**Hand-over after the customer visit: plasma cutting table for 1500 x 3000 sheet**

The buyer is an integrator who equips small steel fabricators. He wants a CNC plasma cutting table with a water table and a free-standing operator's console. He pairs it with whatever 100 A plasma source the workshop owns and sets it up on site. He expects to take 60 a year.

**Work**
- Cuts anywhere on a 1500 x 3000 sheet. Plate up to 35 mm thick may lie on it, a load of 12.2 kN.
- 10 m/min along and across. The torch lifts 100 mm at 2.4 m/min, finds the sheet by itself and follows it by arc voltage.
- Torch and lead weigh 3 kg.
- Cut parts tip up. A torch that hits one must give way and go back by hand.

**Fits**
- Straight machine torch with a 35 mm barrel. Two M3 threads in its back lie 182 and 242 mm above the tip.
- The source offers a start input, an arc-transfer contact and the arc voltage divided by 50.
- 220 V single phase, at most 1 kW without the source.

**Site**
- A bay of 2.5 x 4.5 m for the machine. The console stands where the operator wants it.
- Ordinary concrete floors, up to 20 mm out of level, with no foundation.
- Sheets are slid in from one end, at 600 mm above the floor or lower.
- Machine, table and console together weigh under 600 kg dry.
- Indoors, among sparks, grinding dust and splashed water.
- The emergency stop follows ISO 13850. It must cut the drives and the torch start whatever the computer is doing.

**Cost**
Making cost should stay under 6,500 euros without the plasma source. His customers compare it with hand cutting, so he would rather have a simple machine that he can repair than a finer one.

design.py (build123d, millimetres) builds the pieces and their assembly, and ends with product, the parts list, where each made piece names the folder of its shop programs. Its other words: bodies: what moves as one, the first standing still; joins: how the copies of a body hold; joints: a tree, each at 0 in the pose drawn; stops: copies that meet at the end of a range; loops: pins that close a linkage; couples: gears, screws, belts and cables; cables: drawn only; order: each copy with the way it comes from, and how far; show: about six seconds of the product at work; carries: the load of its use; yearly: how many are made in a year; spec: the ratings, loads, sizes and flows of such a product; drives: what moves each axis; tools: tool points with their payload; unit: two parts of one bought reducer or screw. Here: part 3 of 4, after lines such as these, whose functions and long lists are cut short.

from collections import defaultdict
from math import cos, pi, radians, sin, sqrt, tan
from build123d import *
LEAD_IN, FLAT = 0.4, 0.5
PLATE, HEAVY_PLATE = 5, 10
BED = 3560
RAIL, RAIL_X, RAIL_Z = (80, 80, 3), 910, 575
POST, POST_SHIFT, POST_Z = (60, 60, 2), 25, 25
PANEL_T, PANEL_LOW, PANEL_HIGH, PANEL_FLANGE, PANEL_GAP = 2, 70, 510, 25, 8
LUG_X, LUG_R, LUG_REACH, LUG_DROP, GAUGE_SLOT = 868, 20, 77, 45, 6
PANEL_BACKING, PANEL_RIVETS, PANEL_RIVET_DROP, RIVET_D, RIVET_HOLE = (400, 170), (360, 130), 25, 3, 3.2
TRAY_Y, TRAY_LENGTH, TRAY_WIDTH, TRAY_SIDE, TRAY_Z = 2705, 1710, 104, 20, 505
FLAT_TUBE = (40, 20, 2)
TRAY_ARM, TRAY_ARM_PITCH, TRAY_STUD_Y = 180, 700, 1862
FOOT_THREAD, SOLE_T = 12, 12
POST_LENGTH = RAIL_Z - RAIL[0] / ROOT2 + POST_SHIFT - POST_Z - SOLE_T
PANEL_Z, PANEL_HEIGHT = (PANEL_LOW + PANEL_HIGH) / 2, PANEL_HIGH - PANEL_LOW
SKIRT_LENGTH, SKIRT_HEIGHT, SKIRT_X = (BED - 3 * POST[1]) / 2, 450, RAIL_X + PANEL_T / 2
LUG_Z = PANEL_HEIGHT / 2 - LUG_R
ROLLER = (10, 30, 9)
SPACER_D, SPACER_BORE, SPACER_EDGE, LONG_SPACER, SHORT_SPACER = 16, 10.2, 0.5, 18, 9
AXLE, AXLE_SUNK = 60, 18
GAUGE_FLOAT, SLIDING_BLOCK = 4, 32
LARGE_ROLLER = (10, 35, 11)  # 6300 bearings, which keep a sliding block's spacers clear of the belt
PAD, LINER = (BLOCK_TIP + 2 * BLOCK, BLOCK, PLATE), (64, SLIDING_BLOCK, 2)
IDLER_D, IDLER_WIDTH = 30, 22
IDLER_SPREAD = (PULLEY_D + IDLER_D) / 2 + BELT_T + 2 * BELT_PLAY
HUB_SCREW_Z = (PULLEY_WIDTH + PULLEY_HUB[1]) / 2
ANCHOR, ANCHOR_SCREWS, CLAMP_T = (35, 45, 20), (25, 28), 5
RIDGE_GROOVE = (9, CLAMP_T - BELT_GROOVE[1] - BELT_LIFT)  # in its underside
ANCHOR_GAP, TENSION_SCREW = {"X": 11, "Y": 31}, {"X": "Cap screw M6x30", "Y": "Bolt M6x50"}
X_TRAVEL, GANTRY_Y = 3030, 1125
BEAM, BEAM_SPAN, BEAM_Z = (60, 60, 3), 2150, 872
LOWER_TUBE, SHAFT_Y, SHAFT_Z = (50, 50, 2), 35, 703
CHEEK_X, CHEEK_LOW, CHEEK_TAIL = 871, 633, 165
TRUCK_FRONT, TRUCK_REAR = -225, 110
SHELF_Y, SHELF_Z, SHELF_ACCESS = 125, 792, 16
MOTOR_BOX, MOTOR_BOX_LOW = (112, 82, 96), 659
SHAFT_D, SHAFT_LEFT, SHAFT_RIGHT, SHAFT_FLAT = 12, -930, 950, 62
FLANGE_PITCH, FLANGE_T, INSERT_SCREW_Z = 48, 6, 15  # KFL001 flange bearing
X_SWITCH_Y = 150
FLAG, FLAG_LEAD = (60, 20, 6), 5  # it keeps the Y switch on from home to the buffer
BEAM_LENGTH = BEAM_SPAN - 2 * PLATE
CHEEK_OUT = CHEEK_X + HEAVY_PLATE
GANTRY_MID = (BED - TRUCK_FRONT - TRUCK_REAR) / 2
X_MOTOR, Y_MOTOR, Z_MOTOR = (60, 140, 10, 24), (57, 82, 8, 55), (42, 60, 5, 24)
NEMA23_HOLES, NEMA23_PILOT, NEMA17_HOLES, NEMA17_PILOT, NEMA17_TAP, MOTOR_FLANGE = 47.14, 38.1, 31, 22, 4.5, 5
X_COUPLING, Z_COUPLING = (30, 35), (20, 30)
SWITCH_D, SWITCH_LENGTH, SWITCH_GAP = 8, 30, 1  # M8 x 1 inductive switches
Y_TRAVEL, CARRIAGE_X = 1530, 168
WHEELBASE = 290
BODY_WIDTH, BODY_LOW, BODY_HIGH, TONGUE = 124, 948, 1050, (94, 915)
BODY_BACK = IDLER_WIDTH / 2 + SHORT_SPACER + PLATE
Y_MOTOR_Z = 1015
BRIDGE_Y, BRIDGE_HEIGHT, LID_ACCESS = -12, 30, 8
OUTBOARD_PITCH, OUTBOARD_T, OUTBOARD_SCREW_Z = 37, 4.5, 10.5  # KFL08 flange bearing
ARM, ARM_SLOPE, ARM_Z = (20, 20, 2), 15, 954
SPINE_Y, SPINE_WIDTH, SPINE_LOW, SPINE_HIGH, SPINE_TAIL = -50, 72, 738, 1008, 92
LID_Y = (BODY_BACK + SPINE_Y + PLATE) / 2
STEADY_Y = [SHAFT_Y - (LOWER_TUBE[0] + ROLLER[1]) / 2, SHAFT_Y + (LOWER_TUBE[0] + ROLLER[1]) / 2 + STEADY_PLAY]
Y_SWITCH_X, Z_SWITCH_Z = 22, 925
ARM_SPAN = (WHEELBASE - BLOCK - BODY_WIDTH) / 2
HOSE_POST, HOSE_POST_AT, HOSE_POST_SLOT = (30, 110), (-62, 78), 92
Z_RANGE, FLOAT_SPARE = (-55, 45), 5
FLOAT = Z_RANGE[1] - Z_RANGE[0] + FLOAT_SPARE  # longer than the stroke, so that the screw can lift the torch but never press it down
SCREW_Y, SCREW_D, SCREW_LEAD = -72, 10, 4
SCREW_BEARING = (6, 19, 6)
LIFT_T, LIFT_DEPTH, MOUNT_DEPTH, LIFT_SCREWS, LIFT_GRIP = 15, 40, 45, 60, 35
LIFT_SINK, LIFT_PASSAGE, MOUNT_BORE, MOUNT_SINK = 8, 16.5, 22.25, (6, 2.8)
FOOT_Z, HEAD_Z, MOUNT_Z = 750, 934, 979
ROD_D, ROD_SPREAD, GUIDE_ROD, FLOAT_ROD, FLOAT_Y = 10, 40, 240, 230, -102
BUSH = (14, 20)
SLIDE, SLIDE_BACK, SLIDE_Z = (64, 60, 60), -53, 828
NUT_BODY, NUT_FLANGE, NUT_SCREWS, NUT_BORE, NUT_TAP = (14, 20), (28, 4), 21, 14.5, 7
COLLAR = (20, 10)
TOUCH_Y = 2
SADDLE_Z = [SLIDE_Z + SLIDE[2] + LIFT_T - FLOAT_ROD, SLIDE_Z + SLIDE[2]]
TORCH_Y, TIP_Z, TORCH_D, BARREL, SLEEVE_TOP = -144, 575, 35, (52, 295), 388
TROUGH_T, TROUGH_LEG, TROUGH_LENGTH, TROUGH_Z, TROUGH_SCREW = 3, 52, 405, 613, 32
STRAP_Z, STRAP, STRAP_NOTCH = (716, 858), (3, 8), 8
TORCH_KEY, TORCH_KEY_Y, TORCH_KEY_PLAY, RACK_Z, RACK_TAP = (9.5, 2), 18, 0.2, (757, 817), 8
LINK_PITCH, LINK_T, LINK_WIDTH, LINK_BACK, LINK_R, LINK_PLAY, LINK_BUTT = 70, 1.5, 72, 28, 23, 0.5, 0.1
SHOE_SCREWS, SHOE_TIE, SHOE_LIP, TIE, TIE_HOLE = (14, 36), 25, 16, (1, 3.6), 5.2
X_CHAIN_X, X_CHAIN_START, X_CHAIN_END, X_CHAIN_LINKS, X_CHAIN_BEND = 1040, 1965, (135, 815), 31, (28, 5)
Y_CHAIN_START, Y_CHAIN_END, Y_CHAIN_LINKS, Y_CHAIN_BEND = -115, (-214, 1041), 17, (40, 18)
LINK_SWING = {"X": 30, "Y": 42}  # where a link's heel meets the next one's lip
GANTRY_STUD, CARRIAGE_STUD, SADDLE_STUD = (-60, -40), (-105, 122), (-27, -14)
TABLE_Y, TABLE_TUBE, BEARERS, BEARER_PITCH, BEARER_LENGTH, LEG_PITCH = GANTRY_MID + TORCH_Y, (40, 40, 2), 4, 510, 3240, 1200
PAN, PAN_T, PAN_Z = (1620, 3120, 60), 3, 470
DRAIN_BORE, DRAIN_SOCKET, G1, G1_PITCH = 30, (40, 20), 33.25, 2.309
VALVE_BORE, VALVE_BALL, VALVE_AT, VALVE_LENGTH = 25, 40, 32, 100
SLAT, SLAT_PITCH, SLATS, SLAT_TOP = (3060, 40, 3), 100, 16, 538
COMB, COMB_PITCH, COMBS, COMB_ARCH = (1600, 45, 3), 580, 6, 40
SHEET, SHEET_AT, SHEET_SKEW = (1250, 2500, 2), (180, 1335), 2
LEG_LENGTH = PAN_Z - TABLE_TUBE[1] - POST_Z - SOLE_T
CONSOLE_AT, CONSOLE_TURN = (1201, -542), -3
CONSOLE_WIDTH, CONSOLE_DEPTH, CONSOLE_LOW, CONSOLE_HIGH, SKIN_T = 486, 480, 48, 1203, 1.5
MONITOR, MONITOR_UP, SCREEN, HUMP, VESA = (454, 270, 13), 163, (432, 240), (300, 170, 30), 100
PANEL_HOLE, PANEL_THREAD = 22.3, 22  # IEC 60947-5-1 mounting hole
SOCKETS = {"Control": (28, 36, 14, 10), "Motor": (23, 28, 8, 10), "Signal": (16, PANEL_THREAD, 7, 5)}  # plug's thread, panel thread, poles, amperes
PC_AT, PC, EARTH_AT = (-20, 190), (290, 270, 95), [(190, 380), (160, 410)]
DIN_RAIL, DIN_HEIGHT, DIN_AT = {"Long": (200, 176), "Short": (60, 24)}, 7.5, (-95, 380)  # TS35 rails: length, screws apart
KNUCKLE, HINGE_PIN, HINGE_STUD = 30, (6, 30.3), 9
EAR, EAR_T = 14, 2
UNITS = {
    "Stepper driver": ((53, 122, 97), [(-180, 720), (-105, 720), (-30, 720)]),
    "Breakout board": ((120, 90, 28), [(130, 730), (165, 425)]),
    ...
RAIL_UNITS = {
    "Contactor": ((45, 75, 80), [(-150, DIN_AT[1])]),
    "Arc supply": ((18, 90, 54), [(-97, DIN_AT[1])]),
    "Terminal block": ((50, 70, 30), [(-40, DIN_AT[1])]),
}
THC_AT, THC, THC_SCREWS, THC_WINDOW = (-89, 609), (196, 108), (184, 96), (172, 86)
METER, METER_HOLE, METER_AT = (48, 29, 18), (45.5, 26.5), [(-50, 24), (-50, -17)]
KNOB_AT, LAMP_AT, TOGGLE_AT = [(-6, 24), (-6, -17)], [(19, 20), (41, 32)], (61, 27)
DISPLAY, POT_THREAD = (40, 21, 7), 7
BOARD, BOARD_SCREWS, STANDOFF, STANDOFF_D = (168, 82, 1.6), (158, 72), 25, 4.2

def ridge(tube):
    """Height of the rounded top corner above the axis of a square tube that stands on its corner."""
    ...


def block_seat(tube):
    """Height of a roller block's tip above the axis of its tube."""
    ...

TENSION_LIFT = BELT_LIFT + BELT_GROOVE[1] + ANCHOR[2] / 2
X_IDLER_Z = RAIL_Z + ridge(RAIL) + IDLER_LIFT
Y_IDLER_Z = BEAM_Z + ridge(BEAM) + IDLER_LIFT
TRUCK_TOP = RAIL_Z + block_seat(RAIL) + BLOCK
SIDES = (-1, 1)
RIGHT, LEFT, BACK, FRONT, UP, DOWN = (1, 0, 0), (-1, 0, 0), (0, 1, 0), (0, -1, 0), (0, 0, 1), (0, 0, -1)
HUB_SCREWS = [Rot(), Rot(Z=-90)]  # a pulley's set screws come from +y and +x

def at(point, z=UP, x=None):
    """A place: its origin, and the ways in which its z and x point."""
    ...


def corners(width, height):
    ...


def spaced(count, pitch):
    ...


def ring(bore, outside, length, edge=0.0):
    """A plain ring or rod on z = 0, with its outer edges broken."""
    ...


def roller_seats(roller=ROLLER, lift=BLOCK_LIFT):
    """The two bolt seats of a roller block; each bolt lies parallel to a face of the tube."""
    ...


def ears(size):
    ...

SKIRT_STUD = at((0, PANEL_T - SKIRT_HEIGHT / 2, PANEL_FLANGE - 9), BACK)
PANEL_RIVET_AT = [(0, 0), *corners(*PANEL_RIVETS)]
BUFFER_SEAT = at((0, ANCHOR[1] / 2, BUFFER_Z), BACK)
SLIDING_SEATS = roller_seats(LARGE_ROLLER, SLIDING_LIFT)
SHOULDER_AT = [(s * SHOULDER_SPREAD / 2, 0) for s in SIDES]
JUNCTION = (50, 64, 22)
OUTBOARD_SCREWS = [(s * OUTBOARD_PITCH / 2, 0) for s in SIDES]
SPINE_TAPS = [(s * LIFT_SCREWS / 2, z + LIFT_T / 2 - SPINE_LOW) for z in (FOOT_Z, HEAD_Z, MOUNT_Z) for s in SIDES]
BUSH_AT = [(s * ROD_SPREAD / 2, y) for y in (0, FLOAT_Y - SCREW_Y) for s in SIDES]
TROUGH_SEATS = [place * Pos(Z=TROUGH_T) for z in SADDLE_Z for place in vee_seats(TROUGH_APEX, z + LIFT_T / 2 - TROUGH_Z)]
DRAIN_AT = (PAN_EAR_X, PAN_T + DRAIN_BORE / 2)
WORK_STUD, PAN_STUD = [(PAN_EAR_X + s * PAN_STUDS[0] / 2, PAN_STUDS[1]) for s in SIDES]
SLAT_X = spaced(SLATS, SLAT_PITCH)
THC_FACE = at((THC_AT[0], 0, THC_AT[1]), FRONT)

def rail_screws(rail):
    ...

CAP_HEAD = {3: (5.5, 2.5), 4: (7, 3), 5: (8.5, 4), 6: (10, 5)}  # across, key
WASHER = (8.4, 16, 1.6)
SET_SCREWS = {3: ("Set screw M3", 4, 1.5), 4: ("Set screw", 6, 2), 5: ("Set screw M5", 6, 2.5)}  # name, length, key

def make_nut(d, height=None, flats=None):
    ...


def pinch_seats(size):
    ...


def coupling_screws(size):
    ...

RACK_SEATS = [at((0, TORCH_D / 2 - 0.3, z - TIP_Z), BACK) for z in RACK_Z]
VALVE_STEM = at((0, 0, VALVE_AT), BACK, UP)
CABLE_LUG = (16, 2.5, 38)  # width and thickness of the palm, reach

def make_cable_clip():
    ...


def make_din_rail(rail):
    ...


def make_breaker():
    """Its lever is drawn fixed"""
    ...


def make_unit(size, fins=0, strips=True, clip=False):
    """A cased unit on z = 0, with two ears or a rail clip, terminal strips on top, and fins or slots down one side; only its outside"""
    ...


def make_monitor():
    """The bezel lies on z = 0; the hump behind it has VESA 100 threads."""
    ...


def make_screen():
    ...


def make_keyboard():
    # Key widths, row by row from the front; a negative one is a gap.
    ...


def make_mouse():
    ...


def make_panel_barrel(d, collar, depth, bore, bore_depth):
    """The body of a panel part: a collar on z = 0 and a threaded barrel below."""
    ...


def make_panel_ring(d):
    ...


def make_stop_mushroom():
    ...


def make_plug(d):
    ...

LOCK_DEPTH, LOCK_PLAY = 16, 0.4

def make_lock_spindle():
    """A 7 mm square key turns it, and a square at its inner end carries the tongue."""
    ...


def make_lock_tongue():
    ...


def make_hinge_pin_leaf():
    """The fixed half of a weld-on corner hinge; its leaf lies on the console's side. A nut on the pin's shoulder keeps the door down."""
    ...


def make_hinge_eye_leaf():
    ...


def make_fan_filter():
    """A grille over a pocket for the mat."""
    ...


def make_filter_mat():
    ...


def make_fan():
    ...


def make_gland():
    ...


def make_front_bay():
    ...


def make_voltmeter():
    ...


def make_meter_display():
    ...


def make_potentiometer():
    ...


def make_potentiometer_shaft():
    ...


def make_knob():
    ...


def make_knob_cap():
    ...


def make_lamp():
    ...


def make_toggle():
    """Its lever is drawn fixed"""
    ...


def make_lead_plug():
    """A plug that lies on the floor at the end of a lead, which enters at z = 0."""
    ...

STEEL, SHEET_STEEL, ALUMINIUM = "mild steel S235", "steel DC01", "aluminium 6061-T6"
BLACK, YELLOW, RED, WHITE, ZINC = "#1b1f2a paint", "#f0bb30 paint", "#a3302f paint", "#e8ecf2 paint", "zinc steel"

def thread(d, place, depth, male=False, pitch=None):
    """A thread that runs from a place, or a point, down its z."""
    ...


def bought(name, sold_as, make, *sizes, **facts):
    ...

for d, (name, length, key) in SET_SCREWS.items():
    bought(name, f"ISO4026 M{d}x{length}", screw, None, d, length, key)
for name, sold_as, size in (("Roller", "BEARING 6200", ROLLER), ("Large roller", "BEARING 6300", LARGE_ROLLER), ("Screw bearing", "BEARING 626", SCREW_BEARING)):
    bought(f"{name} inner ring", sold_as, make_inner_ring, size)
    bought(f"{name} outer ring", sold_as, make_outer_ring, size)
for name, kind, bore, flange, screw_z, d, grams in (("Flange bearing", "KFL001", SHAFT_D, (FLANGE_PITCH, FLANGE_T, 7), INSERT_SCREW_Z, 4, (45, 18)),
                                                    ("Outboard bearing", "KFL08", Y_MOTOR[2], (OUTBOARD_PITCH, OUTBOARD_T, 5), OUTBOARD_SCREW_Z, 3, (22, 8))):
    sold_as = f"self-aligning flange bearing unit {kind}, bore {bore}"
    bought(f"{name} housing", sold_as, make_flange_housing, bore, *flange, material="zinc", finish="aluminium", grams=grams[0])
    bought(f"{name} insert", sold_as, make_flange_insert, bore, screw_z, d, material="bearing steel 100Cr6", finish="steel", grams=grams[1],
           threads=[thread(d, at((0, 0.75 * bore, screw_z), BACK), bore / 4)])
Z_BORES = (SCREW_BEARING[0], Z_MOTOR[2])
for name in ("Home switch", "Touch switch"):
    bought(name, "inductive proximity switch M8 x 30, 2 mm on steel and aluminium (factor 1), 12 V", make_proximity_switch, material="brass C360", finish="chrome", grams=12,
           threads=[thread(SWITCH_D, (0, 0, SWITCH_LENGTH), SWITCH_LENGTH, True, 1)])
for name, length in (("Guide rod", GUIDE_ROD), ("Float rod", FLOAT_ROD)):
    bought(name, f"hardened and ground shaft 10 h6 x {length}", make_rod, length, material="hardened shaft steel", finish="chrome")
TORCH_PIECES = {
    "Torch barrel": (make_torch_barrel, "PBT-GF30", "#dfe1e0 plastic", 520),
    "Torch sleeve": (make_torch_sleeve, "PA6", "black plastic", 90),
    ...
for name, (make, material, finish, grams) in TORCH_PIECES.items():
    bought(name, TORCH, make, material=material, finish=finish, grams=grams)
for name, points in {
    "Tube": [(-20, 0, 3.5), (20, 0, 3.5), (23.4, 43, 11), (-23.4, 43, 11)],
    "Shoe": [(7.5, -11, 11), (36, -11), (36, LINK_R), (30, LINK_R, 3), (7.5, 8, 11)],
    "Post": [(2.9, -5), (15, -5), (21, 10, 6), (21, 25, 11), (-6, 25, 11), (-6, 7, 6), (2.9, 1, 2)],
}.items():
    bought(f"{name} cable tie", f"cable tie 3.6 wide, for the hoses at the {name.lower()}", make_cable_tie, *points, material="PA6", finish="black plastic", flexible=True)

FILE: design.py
for name, sold_as, material, finish, grams, fins in (
        ("Stepper driver", "stepper driver DM860, 24 to 80 V, 7.2 A peak, with plug-in terminals", ALUMINIUM, "black paint", 570, 8),
        ("Breakout board", "parallel-port breakout board in its carrier, 12 V, opto-isolated, with torch relay", "PA6 V0", "green plastic", 130, 0),
        ("Motor supply", "switching power supply 220 V to 48 V, 10 A, with mounting feet", "aluminium 5052-H32", "aluminium", 950, 3),
        ("Logic supply", "switching power supply 220 V to 12 V, 3 A, with mounting feet", "aluminium 5052-H32", "aluminium", 230, 1),
        ("Arc supply", "isolating DIN rail power supply 220 V to 12 V, 1.25 A, class II, 4 kV", "PA6 V0", "grey plastic", 80, 0),
        ("Contactor", "contactor 220 V 12 A, coil 12 V with diode, two auxiliary normally open contacts", "PA6 V0", "grey plastic", 330, 0),
        ("Terminal block", "covered terminal block 220 V 20 A", "PA6 V0", "grey plastic", 70, 0),
        ("Mains filter", "mains filter 220 V 10 A", SHEET_STEEL, "steel", 200, 0)):
    bought(name, sold_as, make_unit, (UNITS | RAIL_UNITS)[name][0], fins, True, name in RAIL_UNITS, material=material, finish=finish, grams=grams)
bought("Breaker", "two-pole main switch and circuit breaker 220 V 6 A", make_breaker, material="PA6 V0", finish="white plastic", grams=220)
for rail, (length, _) in DIN_RAIL.items():
    bought(f"{rail} DIN rail", f"perforated DIN rail TS35 x 7.5, {length} long", make_din_rail, rail, material="galvanised steel DX51D", finish=ZINC)
bought("Front bay", "snap-in front panel with the PC's power button and USB sockets", make_front_bay, material="ABS", finish="black plastic", grams=70)
bought("Junction box", "die-cast junction box with keyed sockets", make_unit, JUNCTION, 0, False, material="aluminium A380", finish="black paint", grams=120)
bought("Computer", "small PC with two parallel ports, 220 V 150 W", make_unit, PC, 0, False, material=SHEET_STEEL, finish="black paint", grams=4500)
MONITOR_NAME = "monitor 19.5 inch, VESA 100, 220 V 20 W"
bought("Monitor", MONITOR_NAME, make_monitor, material="ABS", finish="black plastic", grams=1600,
       threads=[thread(4, at((*p, -HUMP[2]), DOWN), 9) for p in corners(VESA, VESA)])
bought("Monitor screen", MONITOR_NAME, make_screen, material="PC", finish="#b9d2cb plastic", grams=600)
bought("Keyboard", "wireless keyboard", make_keyboard, material="ABS", finish="black plastic", grams=450)
bought("Mouse", "wireless mouse", make_mouse, material="ABS", finish="black plastic", grams=80)


def panel_part(name, sold_as, finish, grams, *sizes, d=PANEL_THREAD, inner=()):
    bought(name, sold_as, make_panel_barrel, d, *sizes, material="zinc", finish=finish, grams=grams, threads=[thread(d, (0, 0, 0), sizes[1], True, 1.5), *inner])


STOP, LOCK, HINGE = "emergency stop button 22 mm, latching, two normally closed contacts, 10 A", "quarter-turn cabinet lock with detent", "weld-on corner hinge 60 with a threaded pin"
START = "push button 22 mm, spring return, one normally open contact, 10 A"
panel_part("Stop button body", STOP, "chrome", 50, 6, 45, 14.1, 18)
bought("Stop button", STOP, make_stop_mushroom, material="PA6", finish="red plastic", grams=15)
panel_part("Start button body", START, "chrome", 40, 4, 40, 16.1, 12)
bought("Start button", START, ring, 0, 16, 16, 1, material="PA6", finish="black plastic", grams=4)
panel_part("Lock barrel", LOCK, "chrome", 35, 4, LOCK_DEPTH, 12.1, LOCK_DEPTH + 4)
bought("Lock spindle", LOCK, make_lock_spindle, material="zinc", finish="black paint", threads=[thread(5, at((0, 0, -LOCK_DEPTH - 2.8), DOWN), 14)])
bought("Lock tongue", "cam for a quarter-turn lock", make_lock_tongue, material=STEEL, finish=ZINC)
RINGS = {barrel: "Panel ring" + f" M{barrel}" * (barrel != PANEL_THREAD) for _, barrel, _, _ in SOCKETS.values()}
for name, (d, barrel, poles, amperes) in SOCKETS.items():  # three sizes, so that no plug fits another's socket
    rating = f"M{d}, {poles} poles, {amperes} A"
    panel_part(f"{name} socket", f"keyed circular panel socket {rating}", "chrome", 2 * d, 4, 22, d, 12, d=barrel, inner=[thread(d, (0, 0, 4), 12, pitch=1)])
    bought(f"{name} plug", f"keyed circular cable plug {rating}", make_plug, d, material="zinc", finish="chrome", grams=4 * d, threads=[thread(d, (0, 0, 0), 10, True, 1)])
    bought(RINGS[barrel], f"knurled panel ring M{barrel} x 1.5", make_panel_ring, barrel, material="zinc", finish="chrome", threads=[thread(barrel, (0, 0, 5), 5, pitch=1.5)])
bought("Hinge pin leaf", HINGE, make_hinge_pin_leaf, material=STEEL, finish=YELLOW, threads=[thread(5, (0, 0, HINGE_PIN[1] + HINGE_STUD), HINGE_STUD, True)])
bought("Hinge eye leaf", HINGE, make_hinge_eye_leaf, material=STEEL, finish=YELLOW)
bought("Fan", "fan 80 x 25, 12 V 2 W", make_fan, material="PBT-GF30", finish="black plastic", grams=80)
FAN_FILTER = "fan filter 80: grille with a washable mat"
bought("Fan filter", FAN_FILTER, make_fan_filter, material="ABS", finish="black plastic")
bought("Filter mat", FAN_FILTER, make_filter_mat, material="foam", finish="dark grey plastic")
bought("Cable clip", "P-clip for a 4 mm cable", make_cable_clip, material="PA6", finish="black plastic")
bought("Gland", "GLAND M16", make_gland)
bought("Gland nut", "thin locknut for a gland, M16 x 1.5", make_nut, 16, 4, 20, material="brass C360", finish="chrome", threads=[thread(16, (0, 0, 4), 4, pitch=1.5)])
bought("Mains plug", "earthed mains plug 220 V 16 A", make_lead_plug, material="PVC", finish="black plastic", grams=50)
VOLTMETER, POT, KNOB = "snap-in panel voltmeter, three digits, 12 V", "potentiometer 16 mm with knurled shaft", "push-on knob 22 with cap"
bought("Voltmeter", VOLTMETER, make_voltmeter, material="ABS", finish="black plastic", grams=14)
bought("Voltmeter display", VOLTMETER, make_meter_display, material="PC", finish="#c5283c plastic", grams=5)
bought("Potentiometer", POT, make_potentiometer, material="zinc", finish="steel", grams=7, threads=[thread(POT_THREAD, (0, 0, 6), 6, True, 0.75)])
bought("Potentiometer shaft", POT, make_potentiometer_shaft, material=ALUMINIUM, finish="aluminium")
bought("Potentiometer nut", "panel nut M7 x 0.75", make_nut, POT_THREAD, 2, 10, material=STEEL, finish=ZINC, threads=[thread(POT_THREAD, (0, 0, 2), 2, pitch=0.75)])
bought("Knob", KNOB, make_knob, material="ABS", finish="black plastic")
bought("Knob cap", KNOB, make_knob_cap, material=ALUMINIUM, finish="aluminium")
bought("Lamp", "LED 5", make_lamp, finish="green plastic")
bought("Auto switch", "miniature toggle switch 3 A", make_toggle, material="brass C360", finish="chrome", grams=5, threads=[thread(6, (0, 0, 7), 7, True, 0.75)])
bought("Switch nut", "panel nut M6 x 0.75", make_nut, 6, 2, 8, material=STEEL, finish=ZINC, threads=[thread(6, (0, 0, 2), 2, pitch=0.75)])
bought("Source plug", "keyed plug for the plasma source's start and divider socket", make_lead_plug, material="PA6", finish="black plastic", grams=40)
bought("Standoff", f"STANDOFF M3x{STANDOFF}", ring, 3, STANDOFF_D, STANDOFF)


# ---------------------------------------------------------------- Where each copy goes, in the order of assembly

PLACES, BODIES = defaultdict(list), defaultdict(list, frame=[])
JOINS, JOINTS, COUPLES, LOOPS = [], [], [], []


def way_of(place, way=UP):
    return tuple((place * Pos(*way)).position - place.position)


class Stage:
    """A group that is built on its own. It notes each copy's place, body, joins and way in."""

    def __init__(self, name, body, origin=Location(), turn=0):
        self.name, self.body, self.origin, self.turn, self.steps = name, body, origin, turn, []

    def aim(self, way):
        """A direction or move of a group that stands turned on the floor."""
        return way_of(Rot(Z=self.turn), way)

    def copy(self, piece, place, body=None):
        PLACES[piece].append(self.origin * place)
        BODIES[body or self.body].append(name := f"{piece}-{len(PLACES[piece])}")
        return name

    def bring(self, names, place, way=None, travel=40):
        """They come along a list of moves, from the given side, or else down the z of their place."""
        if isinstance(way, list):
            self.steps.append({"put": names, "path": [self.aim(move) for move in way]})
        else:
            self.steps.append({"put": names, "from": self.aim(way) if way else way_of(self.origin * place), "travel": travel})

    def put(self, piece, place, way=None, travel=40, body=None, **joins):
        self.bring([name := self.copy(piece, place, body)], place, way, travel)
        JOINS.extend([name, other, kind] for kind, others in joins.items() for other in others)
        return name

    def unit(self, place, pieces, way=None, travel=40):
        """The parts of one bought unit, each with its body."""
        self.bring(names := [self.copy(piece, place, body) for piece, body in pieces.items()], place, way, travel)
        return names

    def screws(self, piece, place, points, travel=30, way=None):
        self.bring([self.copy(piece, place * Pos(*p)) for p in points], place, way, travel)

    def thread_in(self, *names):
        self.steps.append({"put": list(names), "in_place": "threaded"})

    def tie(self, piece, place, *others, body=None):
        self.thread_in(name := self.copy(piece, place, body))
        JOINS.extend([name, other, "tie"] for other in others)

    def take(self, group, *path):
        self.steps += [{"group": group.name, "steps": group.steps}, {"put": [f"@{group.name}"], "path": [self.aim(move) for move in path]}]

    def joint(self, name, place, kind="hinge", on=None, **facts):
        place = self.origin * place
        JOINTS.append({"name": name, "type": kind, "on": on or self.body, "moves": name, "at": list(place.position), "axis": way_of(place), **facts})

    def point(self, x, y, z, way=None, body=None):
        """A point on a cable's way."""
        return [body or self.body, list((self.origin * Pos(x, y, z)).position), way and self.aim(way)]


machine = Stage("machine", "frame")
gantry = Stage("gantry", "gantry", Pos(0, GANTRY_Y))
carriage = Stage("carriage", "carriage", Pos(CARRIAGE_X, GANTRY_Y))
table = Stage("water table", "frame", Pos(0, TABLE_Y))
console = Stage("console", "frame", Pos(*CONSOLE_AT) * Rot(Z=CONSOLE_TURN), CONSOLE_TURN)

X_RANGE = [GANTRY_MID + s * X_TRAVEL / 2 - GANTRY_Y for s in SIDES]
Y_RANGE = [s * Y_TRAVEL / 2 - CARRIAGE_X for s in SIDES]
TOUCH = SLAT_TOP + SHEET[2] - TIP_Z
gantry.joint("X", at((-RAIL_X, 0, RAIL_Z + ridge(RAIL)), BACK), "slide", "frame", moves="gantry", range=X_RANGE, lifts_off=True)
carriage.joint("Y", at((0, 0, BEAM_Z + ridge(BEAM)), RIGHT), "slide", "gantry", moves="carriage", range=Y_RANGE, lifts_off=True)
# Over a sheet the torch stops before Z does, and the touch switch halts the drive. If it misses, the float takes up the rest of the stroke.
carriage.joint("Z", Pos(0, SCREW_Y, SLIDE_Z + SLIDE[2] / 2), "slide", moves="slide", range=Z_RANGE)
carriage.joint("float", Pos(0, FLOAT_Y, SLIDE_Z + SLIDE[2] / 2), "slide", "slide", moves="torch", range=[0, FLOAT], after={"Z": TOUCH}, holds_by="load")


def fit_foot(stage, x, y, z, piece="Levelling foot"):
    stage.put("Foot nut", at((x, y, z), DOWN), travel=10)
    stage.put(piece, Pos(x, y), DOWN, 70)


def fit_earth_stud(stage, place, t, head_way=None, nut_way=None):
    """A screw through a sheet of thickness t, with its nut on bare metal at place; the wire's ring lug is left out"""
    stage.put("Button screw M5x16", place * at((0, 0, -t), DOWN), head_way, 20)
    stage.put("Lock nut M5", place, nut_way, 20)


def fit_roller(stage, place, through=False, name="Roller", size=ROLLER):
    """A spacer and a bearing on a seat: on a stud with a nut, or on a bolt through a plate."""
    inner, outer = f"{name} inner ring", f"{name} outer ring"
    body = f"{name.lower()} {len(PLACES[outer]) + 1}"
    if not through:
        stage.put("Axle stud", place * Pos(Z=AXLE - AXLE_SUNK), travel=25)
    stage.put("Long spacer", place, travel=45)
    stage.unit(place * Pos(Z=LONG_SPACER), {inner: None, outer: body}, travel=30)
    stage.put("Bolt M10x45" if through else "Nut M10", place * Pos(Z=LONG_SPACER + size[2]), travel=50)
    if through:
        stage.put("Nut M10", place * at((0, 0, -PLATE), DOWN), travel=20)
    stage.joint(body, place * Pos(Z=LONG_SPACER + size[2] / 2))


def fit_sliding_block(name, pad):
    """pad: the middle of its underside. The gantry's weight holds it on the liner, and the screws' heads stand clear of it."""
    top = pad * Pos(Z=-LINER[2])
    truck = Stage(name, name, gantry.origin * top * Pos(Z=-SLIDING_BLOCK))
    truck.put("Sliding block", Location())
    for place in SLIDING_SEATS:
        fit_roller(truck, place, name="Large roller", size=LARGE_ROLLER)
    # The screws hang in their slots and locate liner and block; then they are turned in from above.
    for spot in SHOULDER_AT:
        gantry.put("Shoulder screw with thread lock", top * Pos(*spot), travel=25, body=name)
    gantry.put("Block liner", top, DOWN, 60, name)
    gantry.take(truck, (0, 0, -60))
    gantry.joint(name, pad * at((0, 0, 0), RIGHT), "slide", range=[-GAUGE_FLOAT, GAUGE_FLOAT], holds_by="load")


def fit_idler(stage, place, axis, belt):
    """place: the middle of the idler, with z away from the plate that carries it."""
    body = f"idler {len(PLACES['Idler wheel']) + 1}"
    spacer, length = ("Long spacer", LONG_SPACER) if axis == "X" else ("Short spacer", SHORT_SPACER)
    foot = place * Pos(Z=-IDLER_WIDTH / 2 - length)
    stage.put(spacer, foot, DOWN)
    _, wheel = stage.unit(foot * Pos(Z=length), {"Idler hub": None, "Idler wheel": body}, DOWN)
    if axis == "X":
        stage.put("Bolt M10x50", place * Pos(Z=IDLER_WIDTH / 2), travel=55)
    else:
        stage.put("Bolt M10x45", foot * at((0, 0, -PLATE), DOWN), travel=55)
        stage.put("Nut M10", place * Pos(Z=IDLER_WIDTH / 2), [(0, -12, 0), (0, 0, -60)])
    stage.joint(body, place)
    COUPLES.append({"follows": body, "drive": axis, "between": [wheel, belt], "friction": True})


def fit_set_screw(stage, place, bore, z, body=None, sunk=0.0, d=4, way=None):
    """sunk: the depth of the flat that it bears on. Set screws, axles and their nuts go in with thread lock."""
    piece, length, _ = SET_SCREWS[d]
    stage.put(piece, place * at((0, bore / 2 - sunk + length, z), BACK), way, body=body)


def fit_motor(stage, axis, place, rotor, turn=0):
    case = [stage.copy(f"{axis} motor {part}", place) for part in ("front", "stator", "rear")]
    stage.bring([*case, stage.copy(f"{axis} motor rotor", place * Rot(Z=turn), rotor)], place, way_of(place, DOWN))


def fit_belt(stage, axis, middle, span, loop):
    """middle: the middle of the ridge, with y along it. The belt is clamped at each end, and drawn to the cap with about 80 N."""
    ends = [middle * Rot(Z=turn) * Pos(0, -span / 2) for turn in (0, 180)]
    clamp = Pos(0, PLATE + ANCHOR_GAP[axis] + ANCHOR[1] / 2)
    for end in ends:
        stage.put("Belt clamp", end * clamp * Pos(Z=-RIDGE_GROOVE[1]))
    stage.thread_in(belt := stage.copy(f"{axis} belt", middle), loop)
    for end in ends:
        anchor = end * clamp * Pos(Z=TENSION_LIFT - ANCHOR[2] / 2)
        stage.put("Belt anchor", anchor, clamp=[belt])  # four screws draw it down on the clamp plate, and squeeze the belt in its groove
        stage.screws("Cap screw M5x25", anchor * Pos(Z=ANCHOR[2]), corners(*ANCHOR_SCREWS))
        stage.put("Nut M6", end * at((0, PLATE, TENSION_LIFT), BACK), UP)
        stage.put(TENSION_SCREW[axis], end * at((0, 0, TENSION_LIFT), FRONT))
        stage.put(f"{axis} buffer", anchor * BUFFER_SEAT)


def build_side(s):
    """One side of the frame, MIG welded in a jig. Its rail is then straightened to a taut wire within 0.5, crown up; the right one may bow 3 sideways."""
    side = Stage("right side" if s > 0 else "left side", "frame")
    rail = side.put("Rail", at((s * RAIL_X, BED / 2, RAIL_Z), BACK, (1, 0, 1)), UP)
    for y, way, x in ((PLATE, FRONT, RIGHT), (BED - PLATE, BACK, LEFT)):
        side.put("Rail cap", at((s * RAIL_X, y, RAIL_Z), way, x), weld=[rail])
    posts, feet = [], []
    for y, out in ((POST[1] / 2, 1), (BED / 2, -1), (BED - POST[1] / 2, 1)):
        x = s * (RAIL_X + out * POST_SHIFT)
        posts.append(side.put("Post", at((x, y, POST_Z + SOLE_T + POST_LENGTH / 2), UP, (s * out, 0, 0)), DOWN, 80, weld=[rail]))
        side.put("Post sole", Pos(x, y, POST_Z), DOWN, weld=posts[-1:])
        feet.append((x, y, POST_Z))
    for k, e in enumerate(SIDES):
        skirt = side.put("Skirt", at((s * SKIRT_X, BED / 2 + e * (POST[1] + SKIRT_LENGTH) / 2, PANEL_LOW + SKIRT_HEIGHT / 2), (-s, 0, 0)), travel=100, weld=posts[k:k + 2])
        for h in SIDES:
            place = at((s * LUG_X, BED / 2 + e * (BED + PLATE) / 2, PANEL_Z + h * LUG_Z), (0, -s * h, 0), (s, 0, 0))
            side.put("Lug", place, (0, e, 0), weld=[posts[2 * k]])
    if s > 0:
        arms = []
        for y in (TRAY_Y + k * TRAY_ARM_PITCH for k in (-1, 0, 1)):
            arms.append(side.put("Tray arm", at((SKIRT_X + TRAY_ARM / 2, y, TRAY_Z - FLAT_TUBE[1] / 2), RIGHT), weld=[skirt]))
            side.put("Tray gusset", at((RAIL_X, y, TRAY_Z), FRONT), RIGHT, 80, weld=[arms[-1], rail])
        side.put("Chain tray", at((X_CHAIN_X, TRAY_Y, TRAY_Z), UP, BACK), weld=arms)
        fit_earth_stud(side, at((X_CHAIN_X, TRAY_STUD_Y, TRAY_Z), DOWN), PANEL_T)
    else:
        fit_earth_stud(side, PLACES["Skirt"][-1] * SKIRT_STUD, PANEL_T)
    for foot in feet:
        fit_foot(side, *foot)
    return side


def build_frame():
    machine.take(build_side(-1), (0, 0, 100))
    # Lugs and panels meet on bare metal, which earths the panels.
    panels = [at((0, y, PANEL_Z), way, x) for y, way, x in ((0, BACK, RIGHT), (BED, FRONT, LEFT))]
    for panel in panels:
        machine.put("End panel", panel, RIGHT, 150)
        machine.put("Panel backing", panel * Pos(0, PANEL_RIVET_DROP, PANEL_T))
        machine.screws("Rivet 3x4", panel * at((0, PANEL_RIVET_DROP, 0), DOWN), PANEL_RIVET_AT)
    machine.take(build_side(1), (200, 0, 0))
    for panel in panels:
        machine.screws("Button screw M8x20", panel * at((0, 0, -PLATE), DOWN), corners(2 * LUG_X, 2 * LUG_Z))
        machine.screws("Washer M8", panel * Pos(Z=PANEL_T), corners(2 * LUG_X, 2 * LUG_Z))
        machine.screws("Nut M8", panel * Pos(Z=PANEL_T + WASHER[2]), corners(2 * LUG_X, 2 * LUG_Z))


PAN_ENDS = [at((0, s * PAN[1] / 2, PAN_Z), (0, s, 0), (-s, 0, 0)) for s in SIDES]
PAN_REAR = PAN_ENDS[1] * Pos(Z=PAN_T)

def build_table():
    """It stands on its own legs, so that loading a sheet can't disturb the guides."""
    lanes, rows, z = spaced(BEARERS, BEARER_PITCH), spaced(3, LEG_PITCH), PAN_Z - TABLE_TUBE[1] / 2
    bearers = [table.put("Bearer", at((x, 0, z), BACK), UP) for x in lanes]
    for y in rows:
        for k, x in enumerate(spaced(BEARERS - 1, BEARER_PITCH)):
            table.put("Table tie", at((x, y, z), RIGHT), UP, 60, weld=bearers[k:k + 2])
        for x, bearer in zip(lanes, bearers):
            leg = table.put("Table leg", Pos(x, y, POST_Z + SOLE_T + LEG_LENGTH / 2), DOWN, weld=[bearer])
            table.put("Leg sole", Pos(x, y, POST_Z), DOWN, weld=[leg])
    pans = []
    for y in spaced(2, PAN[1] / 2):
        pans.append(table.put("Water pan", Pos(0, y, PAN_Z), weld=bearers + pans))
    ends = [table.put(piece, end, weld=[pan]) for piece, end, pan in zip(("Pan end", "Drain end"), PAN_ENDS, pans)]
    combs = [table.put("Slat comb", at((0, y, PAN_Z + PAN_T), FRONT), UP, 80, weld=[pans[y > 0]]) for y in spaced(COMBS, COMB_PITCH)]
    table.put("Drain socket", PAN_REAR * Pos(*DRAIN_AT), weld=ends[1:])
    mouth = PAN_REAR * Pos(*DRAIN_AT, DRAIN_SOCKET[1])
    valve = [table.copy("Drain valve", mouth), table.copy("Drain valve ball", mouth * VALVE_STEM * Rot(Z=90), "drain valve")]
    table.bring(valve, mouth)  # its thread is sealed with PTFE tape
    table.joint("drain valve", mouth * VALVE_STEM * Pos(Z=VALVE_BALL / 2), range=[-90, 0], holds_by=valve)
    fit_earth_stud(table, PAN_REAR * Pos(*PAN_STUD), PAN_T)
    work = PAN_REAR * Pos(*WORK_STUD)
    table.put("Button screw M8x20", work * at((0, 0, -PAN_T), DOWN))
    for piece, height in (("Work lug", 0), ("Washer M8", CABLE_LUG[1]), ("Nut M8", CABLE_LUG[1] + WASHER[2])):
        table.put(piece, work * Pos(Z=height))
    for x in lanes:
        for y in rows:
            fit_foot(table, x, y, POST_Z)
    machine.take(table, (0, 0, 700))
    return [machine.put("Slat", table.origin * at((x, 0, SLAT_TOP - SLAT[1] / 2), RIGHT), UP, 80, rests=combs) for x in SLAT_X]


SLIDING_BODIES = ("front sliding block", "rear sliding block")


def build_gantry():
    """MIG welded in a jig. Beam and lower tube guide the carriage, so each is then straightened to a taut wire within 0.3."""
    tube = gantry.put("Lower tube", at((0, SHAFT_Y, SHAFT_Z), RIGHT), UP)
    plates = [gantry.put("End plate", at((x, SHAFT_Y, SHAFT_Z), RIGHT), way, weld=[tube]) for x, way in ((-CHEEK_OUT, LEFT), (CHEEK_X, RIGHT))]
    gantry.put("Home flag", Pos(Y_TRAVEL / 2 + Y_SWITCH_X - FLAG_LEAD + FLAG[0] / 2, SHAFT_Y, SHAFT_Z + LOWER_TUBE[1] / 2), weld=[tube])
    beam = gantry.put("Beam", at((0, 0, BEAM_Z), RIGHT, (0, 1, 1)), UP, 60, weld=plates)
    for s in SIDES:
        gantry.put("Beam cap", at((s * BEAM_LENGTH / 2, 0, BEAM_Z), (s, 0, 0), (0, s, 0)), weld=[beam])
    gantry.put("Chain tube", at((0, SHELF_Y, SHELF_Z + FLAT_TUBE[1] / 2), RIGHT), UP, weld=plates)
    blocks = [Pos(-RAIL_X, y, RAIL_Z + block_seat(RAIL)) for y in (TRUCK_FRONT, TRUCK_REAR)]
    pads = [Pos(RAIL_X, y, TRUCK_TOP - PAD[2]) for y in (TRUCK_FRONT, TRUCK_REAR)]
    for block, pad in zip(blocks, pads):
        gantry.put("Roller block", block, DOWN, 60, weld=plates[:1])
        gantry.put("Block pad", pad, DOWN, 60, weld=plates[1:])
    face = (CHEEK_OUT + MOTOR_BOX[2], SHAFT_Y, SHAFT_Z)
    gantry.put("Motor bracket", at(face, LEFT, FRONT), RIGHT, 100, weld=plates[1:])
    gantry.put("Gantry chain bracket", Pos(X_CHAIN_X, X_CHAIN_END[0], X_CHAIN_END[1] - LINK_BACK - PLATE), RIGHT, weld=plates[1:])
    for block in blocks:
        for place in roller_seats():
            fit_roller(gantry, block * place)
    for name, pad in zip(SLIDING_BODIES, pads):
        fit_sliding_block(name, pad)
    # One shaft turns both pulleys, and so keeps the gantry square; it is set square at the belts' tension screws.
    # It is pushed through the tube first, and the bearings go on over its ends.
    clocked = Rot(Z=45)
    shaft = gantry.copy("Cross shaft", at((SHAFT_LEFT, SHAFT_Y, SHAFT_Z), RIGHT) * clocked, "cross shaft")
    gantry.bring([shaft], Location(), LEFT, 1900)
    gantry.joint("cross shaft", at((CHEEK_OUT, SHAFT_Y, SHAFT_Z), RIGHT))
    for k, (s, way) in enumerate(zip(SIDES, (LEFT, [(70, 0, 0), (0, 0, -80), (100, 0, 0)]))):
        place = at((s * CHEEK_OUT, SHAFT_Y, SHAFT_Z), (s, 0, 0), (0, s, 0))
        gantry.bring([gantry.copy("Flange bearing housing", place), gantry.copy("Flange bearing insert", place * clocked, "cross shaft")], place, way, 70)
        gantry.screws("Cap screw M6x12", place * Pos(Z=FLANGE_T), [(e * FLANGE_PITCH / 2, 0) for e in SIDES])
        fit_set_screw(gantry, place * clocked, SHAFT_D, INSERT_SCREW_Z, "cross shaft", FLAT)
        for e in SIDES:
            fit_idler(gantry, at((s * RAIL_X, SHAFT_Y + e * IDLER_SPREAD, X_IDLER_Z), (s, 0, 0)), "X", f"X belt-{k + 1}")
        pulley = place * Pos(Z=RAIL_X - CHEEK_OUT) * clocked
        gantry.put("X pulley", pulley, travel=100, body="cross shaft")
        for turn in HUB_SCREWS:
            fit_set_screw(gantry, pulley * turn, SHAFT_D, HUB_SCREW_Z, "cross shaft", FLAT, 5, [way_of(pulley * turn, (0, 20, 0)), (0, 0, 30), (0, -350, 0)])
    place = at((SHAFT_RIGHT + 1 - X_COUPLING[1] / 2, SHAFT_Y, SHAFT_Z), RIGHT)
    gantry.put("X coupling", place, travel=70, body="cross shaft", clamp=[shaft, "X motor rotor-1"])
    fit_motor(gantry, "X", at(face, LEFT, FRONT), "cross shaft")
    gantry.screws("Cap screw M5x10", at(face, RIGHT) * Pos(Z=MOTOR_FLANGE), corners(NEMA23_HOLES, NEMA23_HOLES), 150)
    for pinch in pinch_seats(X_COUPLING):
        gantry.put("Cap screw M4x12", place * pinch, body="cross shaft")
    machine.take(gantry, (0, 0, 150))
    for s in SIDES:
        loop = gantry.copy("X belt loop", at((s * RAIL_X, SHAFT_Y, SHAFT_Z), RIGHT))
        fit_belt(machine, "X", Pos(s * RAIL_X, BED / 2, RAIL_Z + ridge(RAIL)), BED, loop)


def build_lifter():
    """Slide, rods, screw and bearing blocks go together on the bench, and then on the spine."""
    lifter = Stage("lifter", "carriage", carriage.origin * Pos(0, SCREW_Y))
    slide = lifter.put("Slide", Pos(Z=SLIDE_Z), body="slide")
    # Pressing closes the bushes' bores, so each pair is sized last, in line, with a mandrel to the drawn bore.
    for x, y in BUSH_AT:
        lifter.put("Bush", Pos(x, y, SLIDE_Z), DOWN, body="slide", press=[slide])
        lifter.put("Bush", Pos(x, y, SLIDE_Z + SLIDE[2] - BUSH[1]), body="slide", press=[slide])
    lifter.bring([lifter.copy("Lead nut", Pos(Z=SLIDE_Z), "slide"), lifter.copy("Lead screw", Pos(Z=FOOT_Z) * Rot(Z=180), "lead screw")], Location(), DOWN, 180)
    for s in SIDES:
        lifter.put("Cap screw M3x10", at((0, s * NUT_SCREWS / 2, SLIDE_Z - NUT_FLANGE[1]), DOWN), body="slide")
    for s in SIDES:
        lifter.put("Guide rod", Pos(s * ROD_SPREAD / 2, 0, FOOT_Z), travel=140)
    # The two seats face each other. The blocks are pushed together on the rods until the screw has no end play.
    for place, way in ((Pos(Z=FOOT_Z), DOWN), (at((0, 0, HEAD_Z + LIFT_T), DOWN, LEFT), UP)):
        rings = {"Screw bearing inner ring": "lead screw", "Screw bearing outer ring": None}
        inner, _ = lifter.unit(place * Pos(Z=LIFT_T - SCREW_BEARING[2]), rings, way, 70)
        lifter.put("Bearing block", place, way, 70)  # a push fit on the outer ring, which its shoulder and the screw's shut in
        JOINS.append([inner, "Lead screw-1", "press"])
        for s in SIDES:
            fit_set_screw(lifter, place * Pos(s * ROD_SPREAD / 2, 0) * Rot(Z=180), ROD_D, LIFT_T / 2)
    coupling = Pos(Z=HEAD_Z + LIFT_T + 1) * Rot(Z=180)
    lifter.put("Z coupling", coupling, travel=50, body="lead screw")
    drive = Stage("lifter motor", "carriage", lifter.origin)
    drive.put("Motor block", Pos(Z=MOUNT_Z))
    fit_motor(drive, "Z", at((0, 0, MOUNT_Z + LIFT_T), DOWN, BACK), "lead screw", 90)
    drive.screws("Cap screw M3x16", at((0, 0, MOUNT_Z + MOUNT_SINK[1]), DOWN), corners(NEMA17_HOLES, NEMA17_HOLES))
    lifter.take(drive, (0, 0, 40))
    for z, bore in zip(coupling_screws(Z_COUPLING), Z_BORES):
        fit_set_screw(lifter, coupling, bore, z, "lead screw", FLAT)
    lifter.joint("lead screw", Pos(Z=HEAD_Z + LIFT_T))
    carriage.take(lifter, (0, -60, 0))
    carriage.screws("Cap screw M4x40", at((0, SPINE_Y - LIFT_GRIP, SPINE_LOW), FRONT), SPINE_TAPS, 60)

    # The trough hangs on the slide by its upper saddle. When the torch meets the sheet, the slide sinks away from the touch switch.
    rods = [Pos(s * ROD_SPREAD / 2, FLOAT_Y) * Rot(Z=-90 * s) for s in SIDES]
    collar_z = SLIDE_Z - FLOAT - COLLAR[1]
    carriage.put("Saddle", Pos(0, FLOAT_Y, SADDLE_Z[1]), FRONT, body="torch")
    for rod in rods:
        carriage.put("Float rod", rod * Pos(Z=SADDLE_Z[0]), DOWN, 160, "torch")
        fit_set_screw(carriage, rod, ROD_D, SADDLE_Z[1] + LIFT_T / 2, "torch")
        carriage.put("Stop collar", rod * Pos(Z=collar_z) * Rot(Z=90), DOWN, 160, "torch")
        fit_set_screw(carriage, rod, ROD_D, collar_z + COLLAR[1] / 2, "torch")
    carriage.put("Saddle", Pos(0, FLOAT_Y, SADDLE_Z[0]), DOWN, body="torch")
    for rod in rods:
        fit_set_screw(carriage, rod, ROD_D, SADDLE_Z[0] + LIFT_T / 2, "torch")
    carriage.put("Touch switch", Pos(0, FLOAT_Y + TOUCH_Y, SADDLE_Z[1] + SWITCH_GAP), travel=25, body="torch")
    carriage.put("Sensor nut", Pos(0, FLOAT_Y + TOUCH_Y, SADDLE_Z[1] + LIFT_T), [(0, 0, 20), (0, -60, 0)], body="torch")
    carriage.put("Button screw M4x8", Pos(0, FLOAT_Y) * Pos(*SADDLE_STUD, SADDLE_Z[1] + LIFT_T), body="torch")
    holder = Stage("torch holder", "torch", carriage.origin * Pos(0, TORCH_Y))
    trough = holder.put("Torch trough", Pos(Z=TROUGH_Z))
    holder.put("Torch key", at((0, TORCH_KEY_Y, RACK_Z[1] - CAP_HEAD[3][0] / 2), BACK), FRONT, weld=[trough])
    for z in STRAP_Z:
        holder.tie("Torch strap", Pos(Z=z), trough, "Torch barrel-1")
    carriage.take(holder, (0, -60, 0))
    for place in TROUGH_SEATS:  # their seats are bare, which earths the trough
        carriage.put("Trough screw with thread lock", Pos(0, TORCH_Y, TROUGH_Z) * place, travel=20, body="torch")


def build_carriage():
    face = at((0, BODY_BACK, Y_MOTOR_Z), FRONT)
    body = carriage.put("Carriage body", face)
    carriage.put("Bearing bridge", at((0, BRIDGE_Y, Y_MOTOR_Z), FRONT), weld=[body])
    carriage.put("Spine", Pos(0, SPINE_Y, SPINE_LOW), FRONT, 160, weld=[body])
    lid = at((0, LID_Y, BODY_HIGH), UP, BACK)
    carriage.put("Carriage lid", lid, weld=[body])
    blocks = [at((s * WHEELBASE / 2, 0, BEAM_Z + block_seat(BEAM)), UP, BACK) for s in SIDES]
    for s, block in zip(SIDES, blocks):
        place = Rot(Z=90 - 90 * s) * Pos((BODY_WIDTH + ARM_SPAN) / 2, 0, ARM_Z) * Rot(Y=90 + ARM_SLOPE)
        arm = carriage.put("Carriage arm", place, (s, 0, 0), weld=[body])
        carriage.put("Carriage roller block", block, (s, 0, 0), weld=[arm])
    shelf = Y_CHAIN_END[1] - LINK_BACK
    bracket = carriage.put("Carriage chain bracket", Pos(Z=shelf - PLATE), LEFT, weld=[body])
    carriage.put("Hose post", at((*HOSE_POST_AT, shelf), FRONT), UP, weld=[bracket])
    for block in blocks:
        for place in roller_seats():
            fit_roller(carriage, block * place)
    for y in STEADY_Y:
        fit_roller(carriage, at((0, y, SPINE_LOW), DOWN), through=True)
    for s in SIDES:
        fit_idler(carriage, at((s * IDLER_SPREAD, 0, Y_IDLER_Z), FRONT), "Y", "Y belt-1")
    drive = Stage("carriage motor", "carriage", carriage.origin)
    pulley = at((0, 0, Y_MOTOR_Z), BACK, LEFT)
    fit_motor(drive, "Y", face, "Y rotor")
    drive.put("Y pulley", pulley, FRONT, body="Y rotor")
    for turn, sunk in zip(HUB_SCREWS, (FLAT, 0)):
        fit_set_screw(drive, pulley * turn, Y_MOTOR[2], HUB_SCREW_Z, "Y rotor", sunk, 5)
    drive.joint("Y rotor", at((0, BODY_BACK, Y_MOTOR_Z), BACK))
    carriage.take(drive, (0, 100, 0))
    carriage.screws("Cap screw M5x10", at((0, BODY_BACK + MOTOR_FLANGE, Y_MOTOR_Z), BACK), corners(NEMA23_HOLES, NEMA23_HOLES), 100)
    outboard = at((0, BRIDGE_Y - PLATE, Y_MOTOR_Z), FRONT)  # the shaft centres it before its screws are tightened
    carriage.unit(outboard, {"Outboard bearing housing": None, "Outboard bearing insert": "Y rotor"}, [(0, -14, 0), (0, 0, 12), (0, -60, 0)])
    carriage.screws("Cap screw M4x10", outboard * Pos(Z=OUTBOARD_T), OUTBOARD_SCREWS, 50)
    fit_set_screw(carriage, outboard, Y_MOTOR[2], OUTBOARD_SCREW_Z, "Y rotor", FLAT, 3)
    carriage.put("Home switch", Pos(Y_SWITCH_X, SHAFT_Y, SHAFT_Z + LOWER_TUBE[1] / 2 + FLAG[2] + SWITCH_GAP))
    carriage.put("Sensor nut", Pos(Y_SWITCH_X, SHAFT_Y, SPINE_LOW + PLATE))
    carriage.put("Home switch", at((0, SLIDE_BACK + SWITCH_GAP, Z_SWITCH_Z), BACK), FRONT)
    carriage.put("Sensor nut", at((0, SPINE_Y + PLATE, Z_SWITCH_Z), BACK), [(0, 25, 0), (0, 0, -60)])
    carriage.put("Junction box", lid * Pos(Z=PLATE))
    carriage.screws("Box screw with thread lock", lid * Pos(Z=PLATE + EAR_T), ears(JUNCTION))
    build_lifter()
    machine.take(carriage, (0, 0, 45), (0, -300, 0))
    loop = carriage.copy("Y belt loop", at((0, 0, Y_MOTOR_Z), FRONT))
    bridge = Stage("bridge", "gantry", gantry.origin)
    bridge.put("Home switch", at((RAIL_X - ANCHOR[0] / 2 - SWITCH_GAP, X_SWITCH_Y, X_IDLER_Z), LEFT))
    bridge.put("Sensor nut", at((CHEEK_X, X_SWITCH_Y, X_IDLER_Z), LEFT))
    fit_belt(bridge, "Y", at((0, 0, BEAM_Z + ridge(BEAM)), UP, BACK), BEAM_SPAN, loop)
    machine.steps += bridge.steps
    head = Stage("torch", "torch", carriage.origin * Pos(0, TORCH_Y, TIP_Z))
    head.unit(Location(), dict.fromkeys(TORCH_PIECES))
    for place in RACK_SEATS:
        head.put("Cap screw M3x6", place)
    machine.take(head, (0, -2.2, 0), (0, 0, 460))  # the rings stretch while the lower head passes the key


def chain_pins(headings):
    pins = [(0.0, 0.0)]
    for heading in headings:
        pins.append((pins[-1][0] + LINK_PITCH * cos(radians(heading)), pins[-1][1] + LINK_PITCH * sin(radians(heading))))
    return pins


def chain_headings(links, bends, end):
    """The heading of each link of a chain that lies flat from its first pin, bends up, and arches back to its last pin."""
    bend, arch = bends

    def shape(start, sweep):
        stop = start + sweep / bend
        return [min(max((k - start) * bend, 0), sweep) + arch * max(k - stop, 0) / (links - stop) for k in range(links)]

    def miss(start, sweep):
        return Vector(chain_pins(shape(start, sweep))[-1]) - Vector(end)

    start, sweep, step = (links - 180 / bend + end[0] / LINK_PITCH - 1) / 2, 180 - arch / 2, 1e-4
    for _ in range(8):
        off = miss(start, sweep)
        a, b = (miss(start + step, sweep) - off) / step, (miss(start, sweep + step) - off) / step
        start, sweep = start - off.cross(b).Z / a.cross(b).Z, sweep - a.cross(off).Z / a.cross(b).Z
    return shape(start, sweep)


# Each chain: its first pin, with x the way it lies; links; bend; its last pin; and how that moves with the axis.
X_CHAIN_Z, Y_CHAIN_Z = TRAY_Z + PANEL_T + LINK_BACK, SHELF_Z + FLAT_TUBE[1] + LINK_BACK
CHAINS = {
    "X": (at((X_CHAIN_X, X_CHAIN_START, X_CHAIN_Z), UP, BACK), X_CHAIN_LINKS, X_CHAIN_BEND,
          (GANTRY_Y + X_CHAIN_END[0] - X_CHAIN_START, X_CHAIN_END[1] - X_CHAIN_Z), 1),
    "Y": (at((Y_CHAIN_START, GANTRY_Y + SHELF_Y, Y_CHAIN_Z), UP, LEFT), Y_CHAIN_LINKS, Y_CHAIN_BEND,
          (Y_CHAIN_START - CARRIAGE_X - Y_CHAIN_END[0], Y_CHAIN_END[1] - Y_CHAIN_Z), -1),
}


def chain_turns(axis, travel=0.0):
    """The angle at each pin with the axis at that travel."""
    _, links, bend, (along, rise), sense = CHAINS[axis]
    headings = chain_headings(links, bend, (along + sense * travel, rise))
    return {f"{axis} chain {k + 1}": b - a for k, (a, b) in enumerate(zip([0, *headings], headings))}


def build_chain(axis, inner, fixed, moving, grips):
    """Rivets a chain together between two shoes; grips: what each shoe is bolted through. Gives the body and heading at each tie and pin."""
    base, links, bend, end, _ = CHAINS[axis]
    chain = Stage(f"{axis} drag chain", fixed)
    headings = chain_headings(links, bend, end)
    pins = [base * Pos(x, 0, z) for x, z in chain_pins(headings)]
    shoes = {fixed: pins[0] * Pos(-LINK_PITCH, 0), moving: pins[-1] * Pos(-LINK_PITCH, 0)}

    def fit_pins(pin, body):
        """A short pin in each cheek leaves the inside open."""
        for s in SIDES:
            chain.put("Chain pin", pin * at((0, s * LINK_WIDTH / 2, 0), (0, s, 0)), travel=10, body=body, stake=[f"{inner}-{len(PLACES[inner])}"])

    chain.put("Chain shoe", shoes[fixed])
    way, before = [(fixed, shoes[fixed] * Pos(SHOE_TIE, 0))], fixed
    for k, (body, turn) in enumerate(chain_turns(axis).items()):
        place = pins[k] * Rot(Y=-headings[k])
        chain.put("Outer chain link" if k % 2 else inner, place, way_of(place, RIGHT), 50, body)
        fit_pins(pins[k], before if k % 2 else body)
        chain.joint(body, pins[k] * at((0, 0, 0), FRONT), on=before, range=[-turn, LINK_SWING[axis] - turn], limp=True)
        way.append((body, place * Rot(Y=turn / 2)))
        before = body
    chain.put("Chain shoe", shoes[moving], way_of(base, LEFT), 60, moving)
    fit_pins(pins[-1], before)
    LOOPS.append({"between": [before, moving], "at": list(pins[-1].position), "axis": way_of(base, FRONT)})
    machine.take(chain, (0, 0, 40), (200, 0, 0) if axis == "X" else (0, 200, 0))
    for (body, shoe), grip in zip(shoes.items(), grips):
        for x in SHOE_SCREWS:
            machine.put("Button screw M5x16", shoe * Pos(x, 0, LINK_T - LINK_BACK), travel=90, body=body)
            machine.put("Lock nut M5", shoe * at((x, 0, -LINK_BACK - grip), DOWN), travel=30, body=body)
    return [*way, *[(moving, place * Rot(Y=-180)) for place in (pins[-1], shoes[moving] * Pos(SHOE_TIE, 0))]]


def build_controller():
    panel = Stage("height controller", "frame", console.origin * THC_FACE, CONSOLE_TURN)
    plate = panel.put("Controller plate", Location())
    for x, y in corners(*BOARD_SCREWS):
        panel.put("Standoff", at((x, y, SKIN_T), DOWN), press=[plate])
    for x, y in METER_AT:
        meter, _ = panel.unit(Pos(x, y, SKIN_T), {"Voltmeter": None, "Voltmeter display": None})
        JOINS.append([meter, plate, "snap"])
    for (x, y), body in zip(KNOB_AT, ("voltage knob", "dead band knob")):
        pot = panel.unit(Pos(x, y), {"Potentiometer": None, "Potentiometer shaft": body}, BACK)
        panel.put("Potentiometer nut", Pos(x, y, SKIN_T))
        JOINS.append([panel.unit(Pos(x, y, SKIN_T + 1), {"Knob": body, "Knob cap": body})[0], pot[1], "press"])
        panel.joint(body, Pos(x, y), range=[-150, 150], holds_by=pot)
    for x, y in LAMP_AT:
        panel.put("Lamp", Pos(x, y, -1), BACK, glue=[plate])
    panel.put("Auto switch", Pos(*TOGGLE_AT), BACK)
    panel.put("Switch nut", Pos(*TOGGLE_AT, SKIN_T))
    board = at((0, 0, SKIN_T - STANDOFF), DOWN, LEFT)
    panel.put("Controller board", board)
    panel.screws("Button screw M3x8", board * Pos(Z=BOARD[2]), corners(*BOARD_SCREWS))
    console.take(panel, (0, -100, 0))
    console.screws("Button screw M3x8", THC_FACE * Pos(Z=SKIN_T), corners(*THC_SCREWS))


def fit_din_rail(stage, rail, place):
    name = stage.put(f"{rail} DIN rail", place)
    stage.screws("Button screw M4x8", place * Pos(Z=1), rail_screws(rail))
    return name
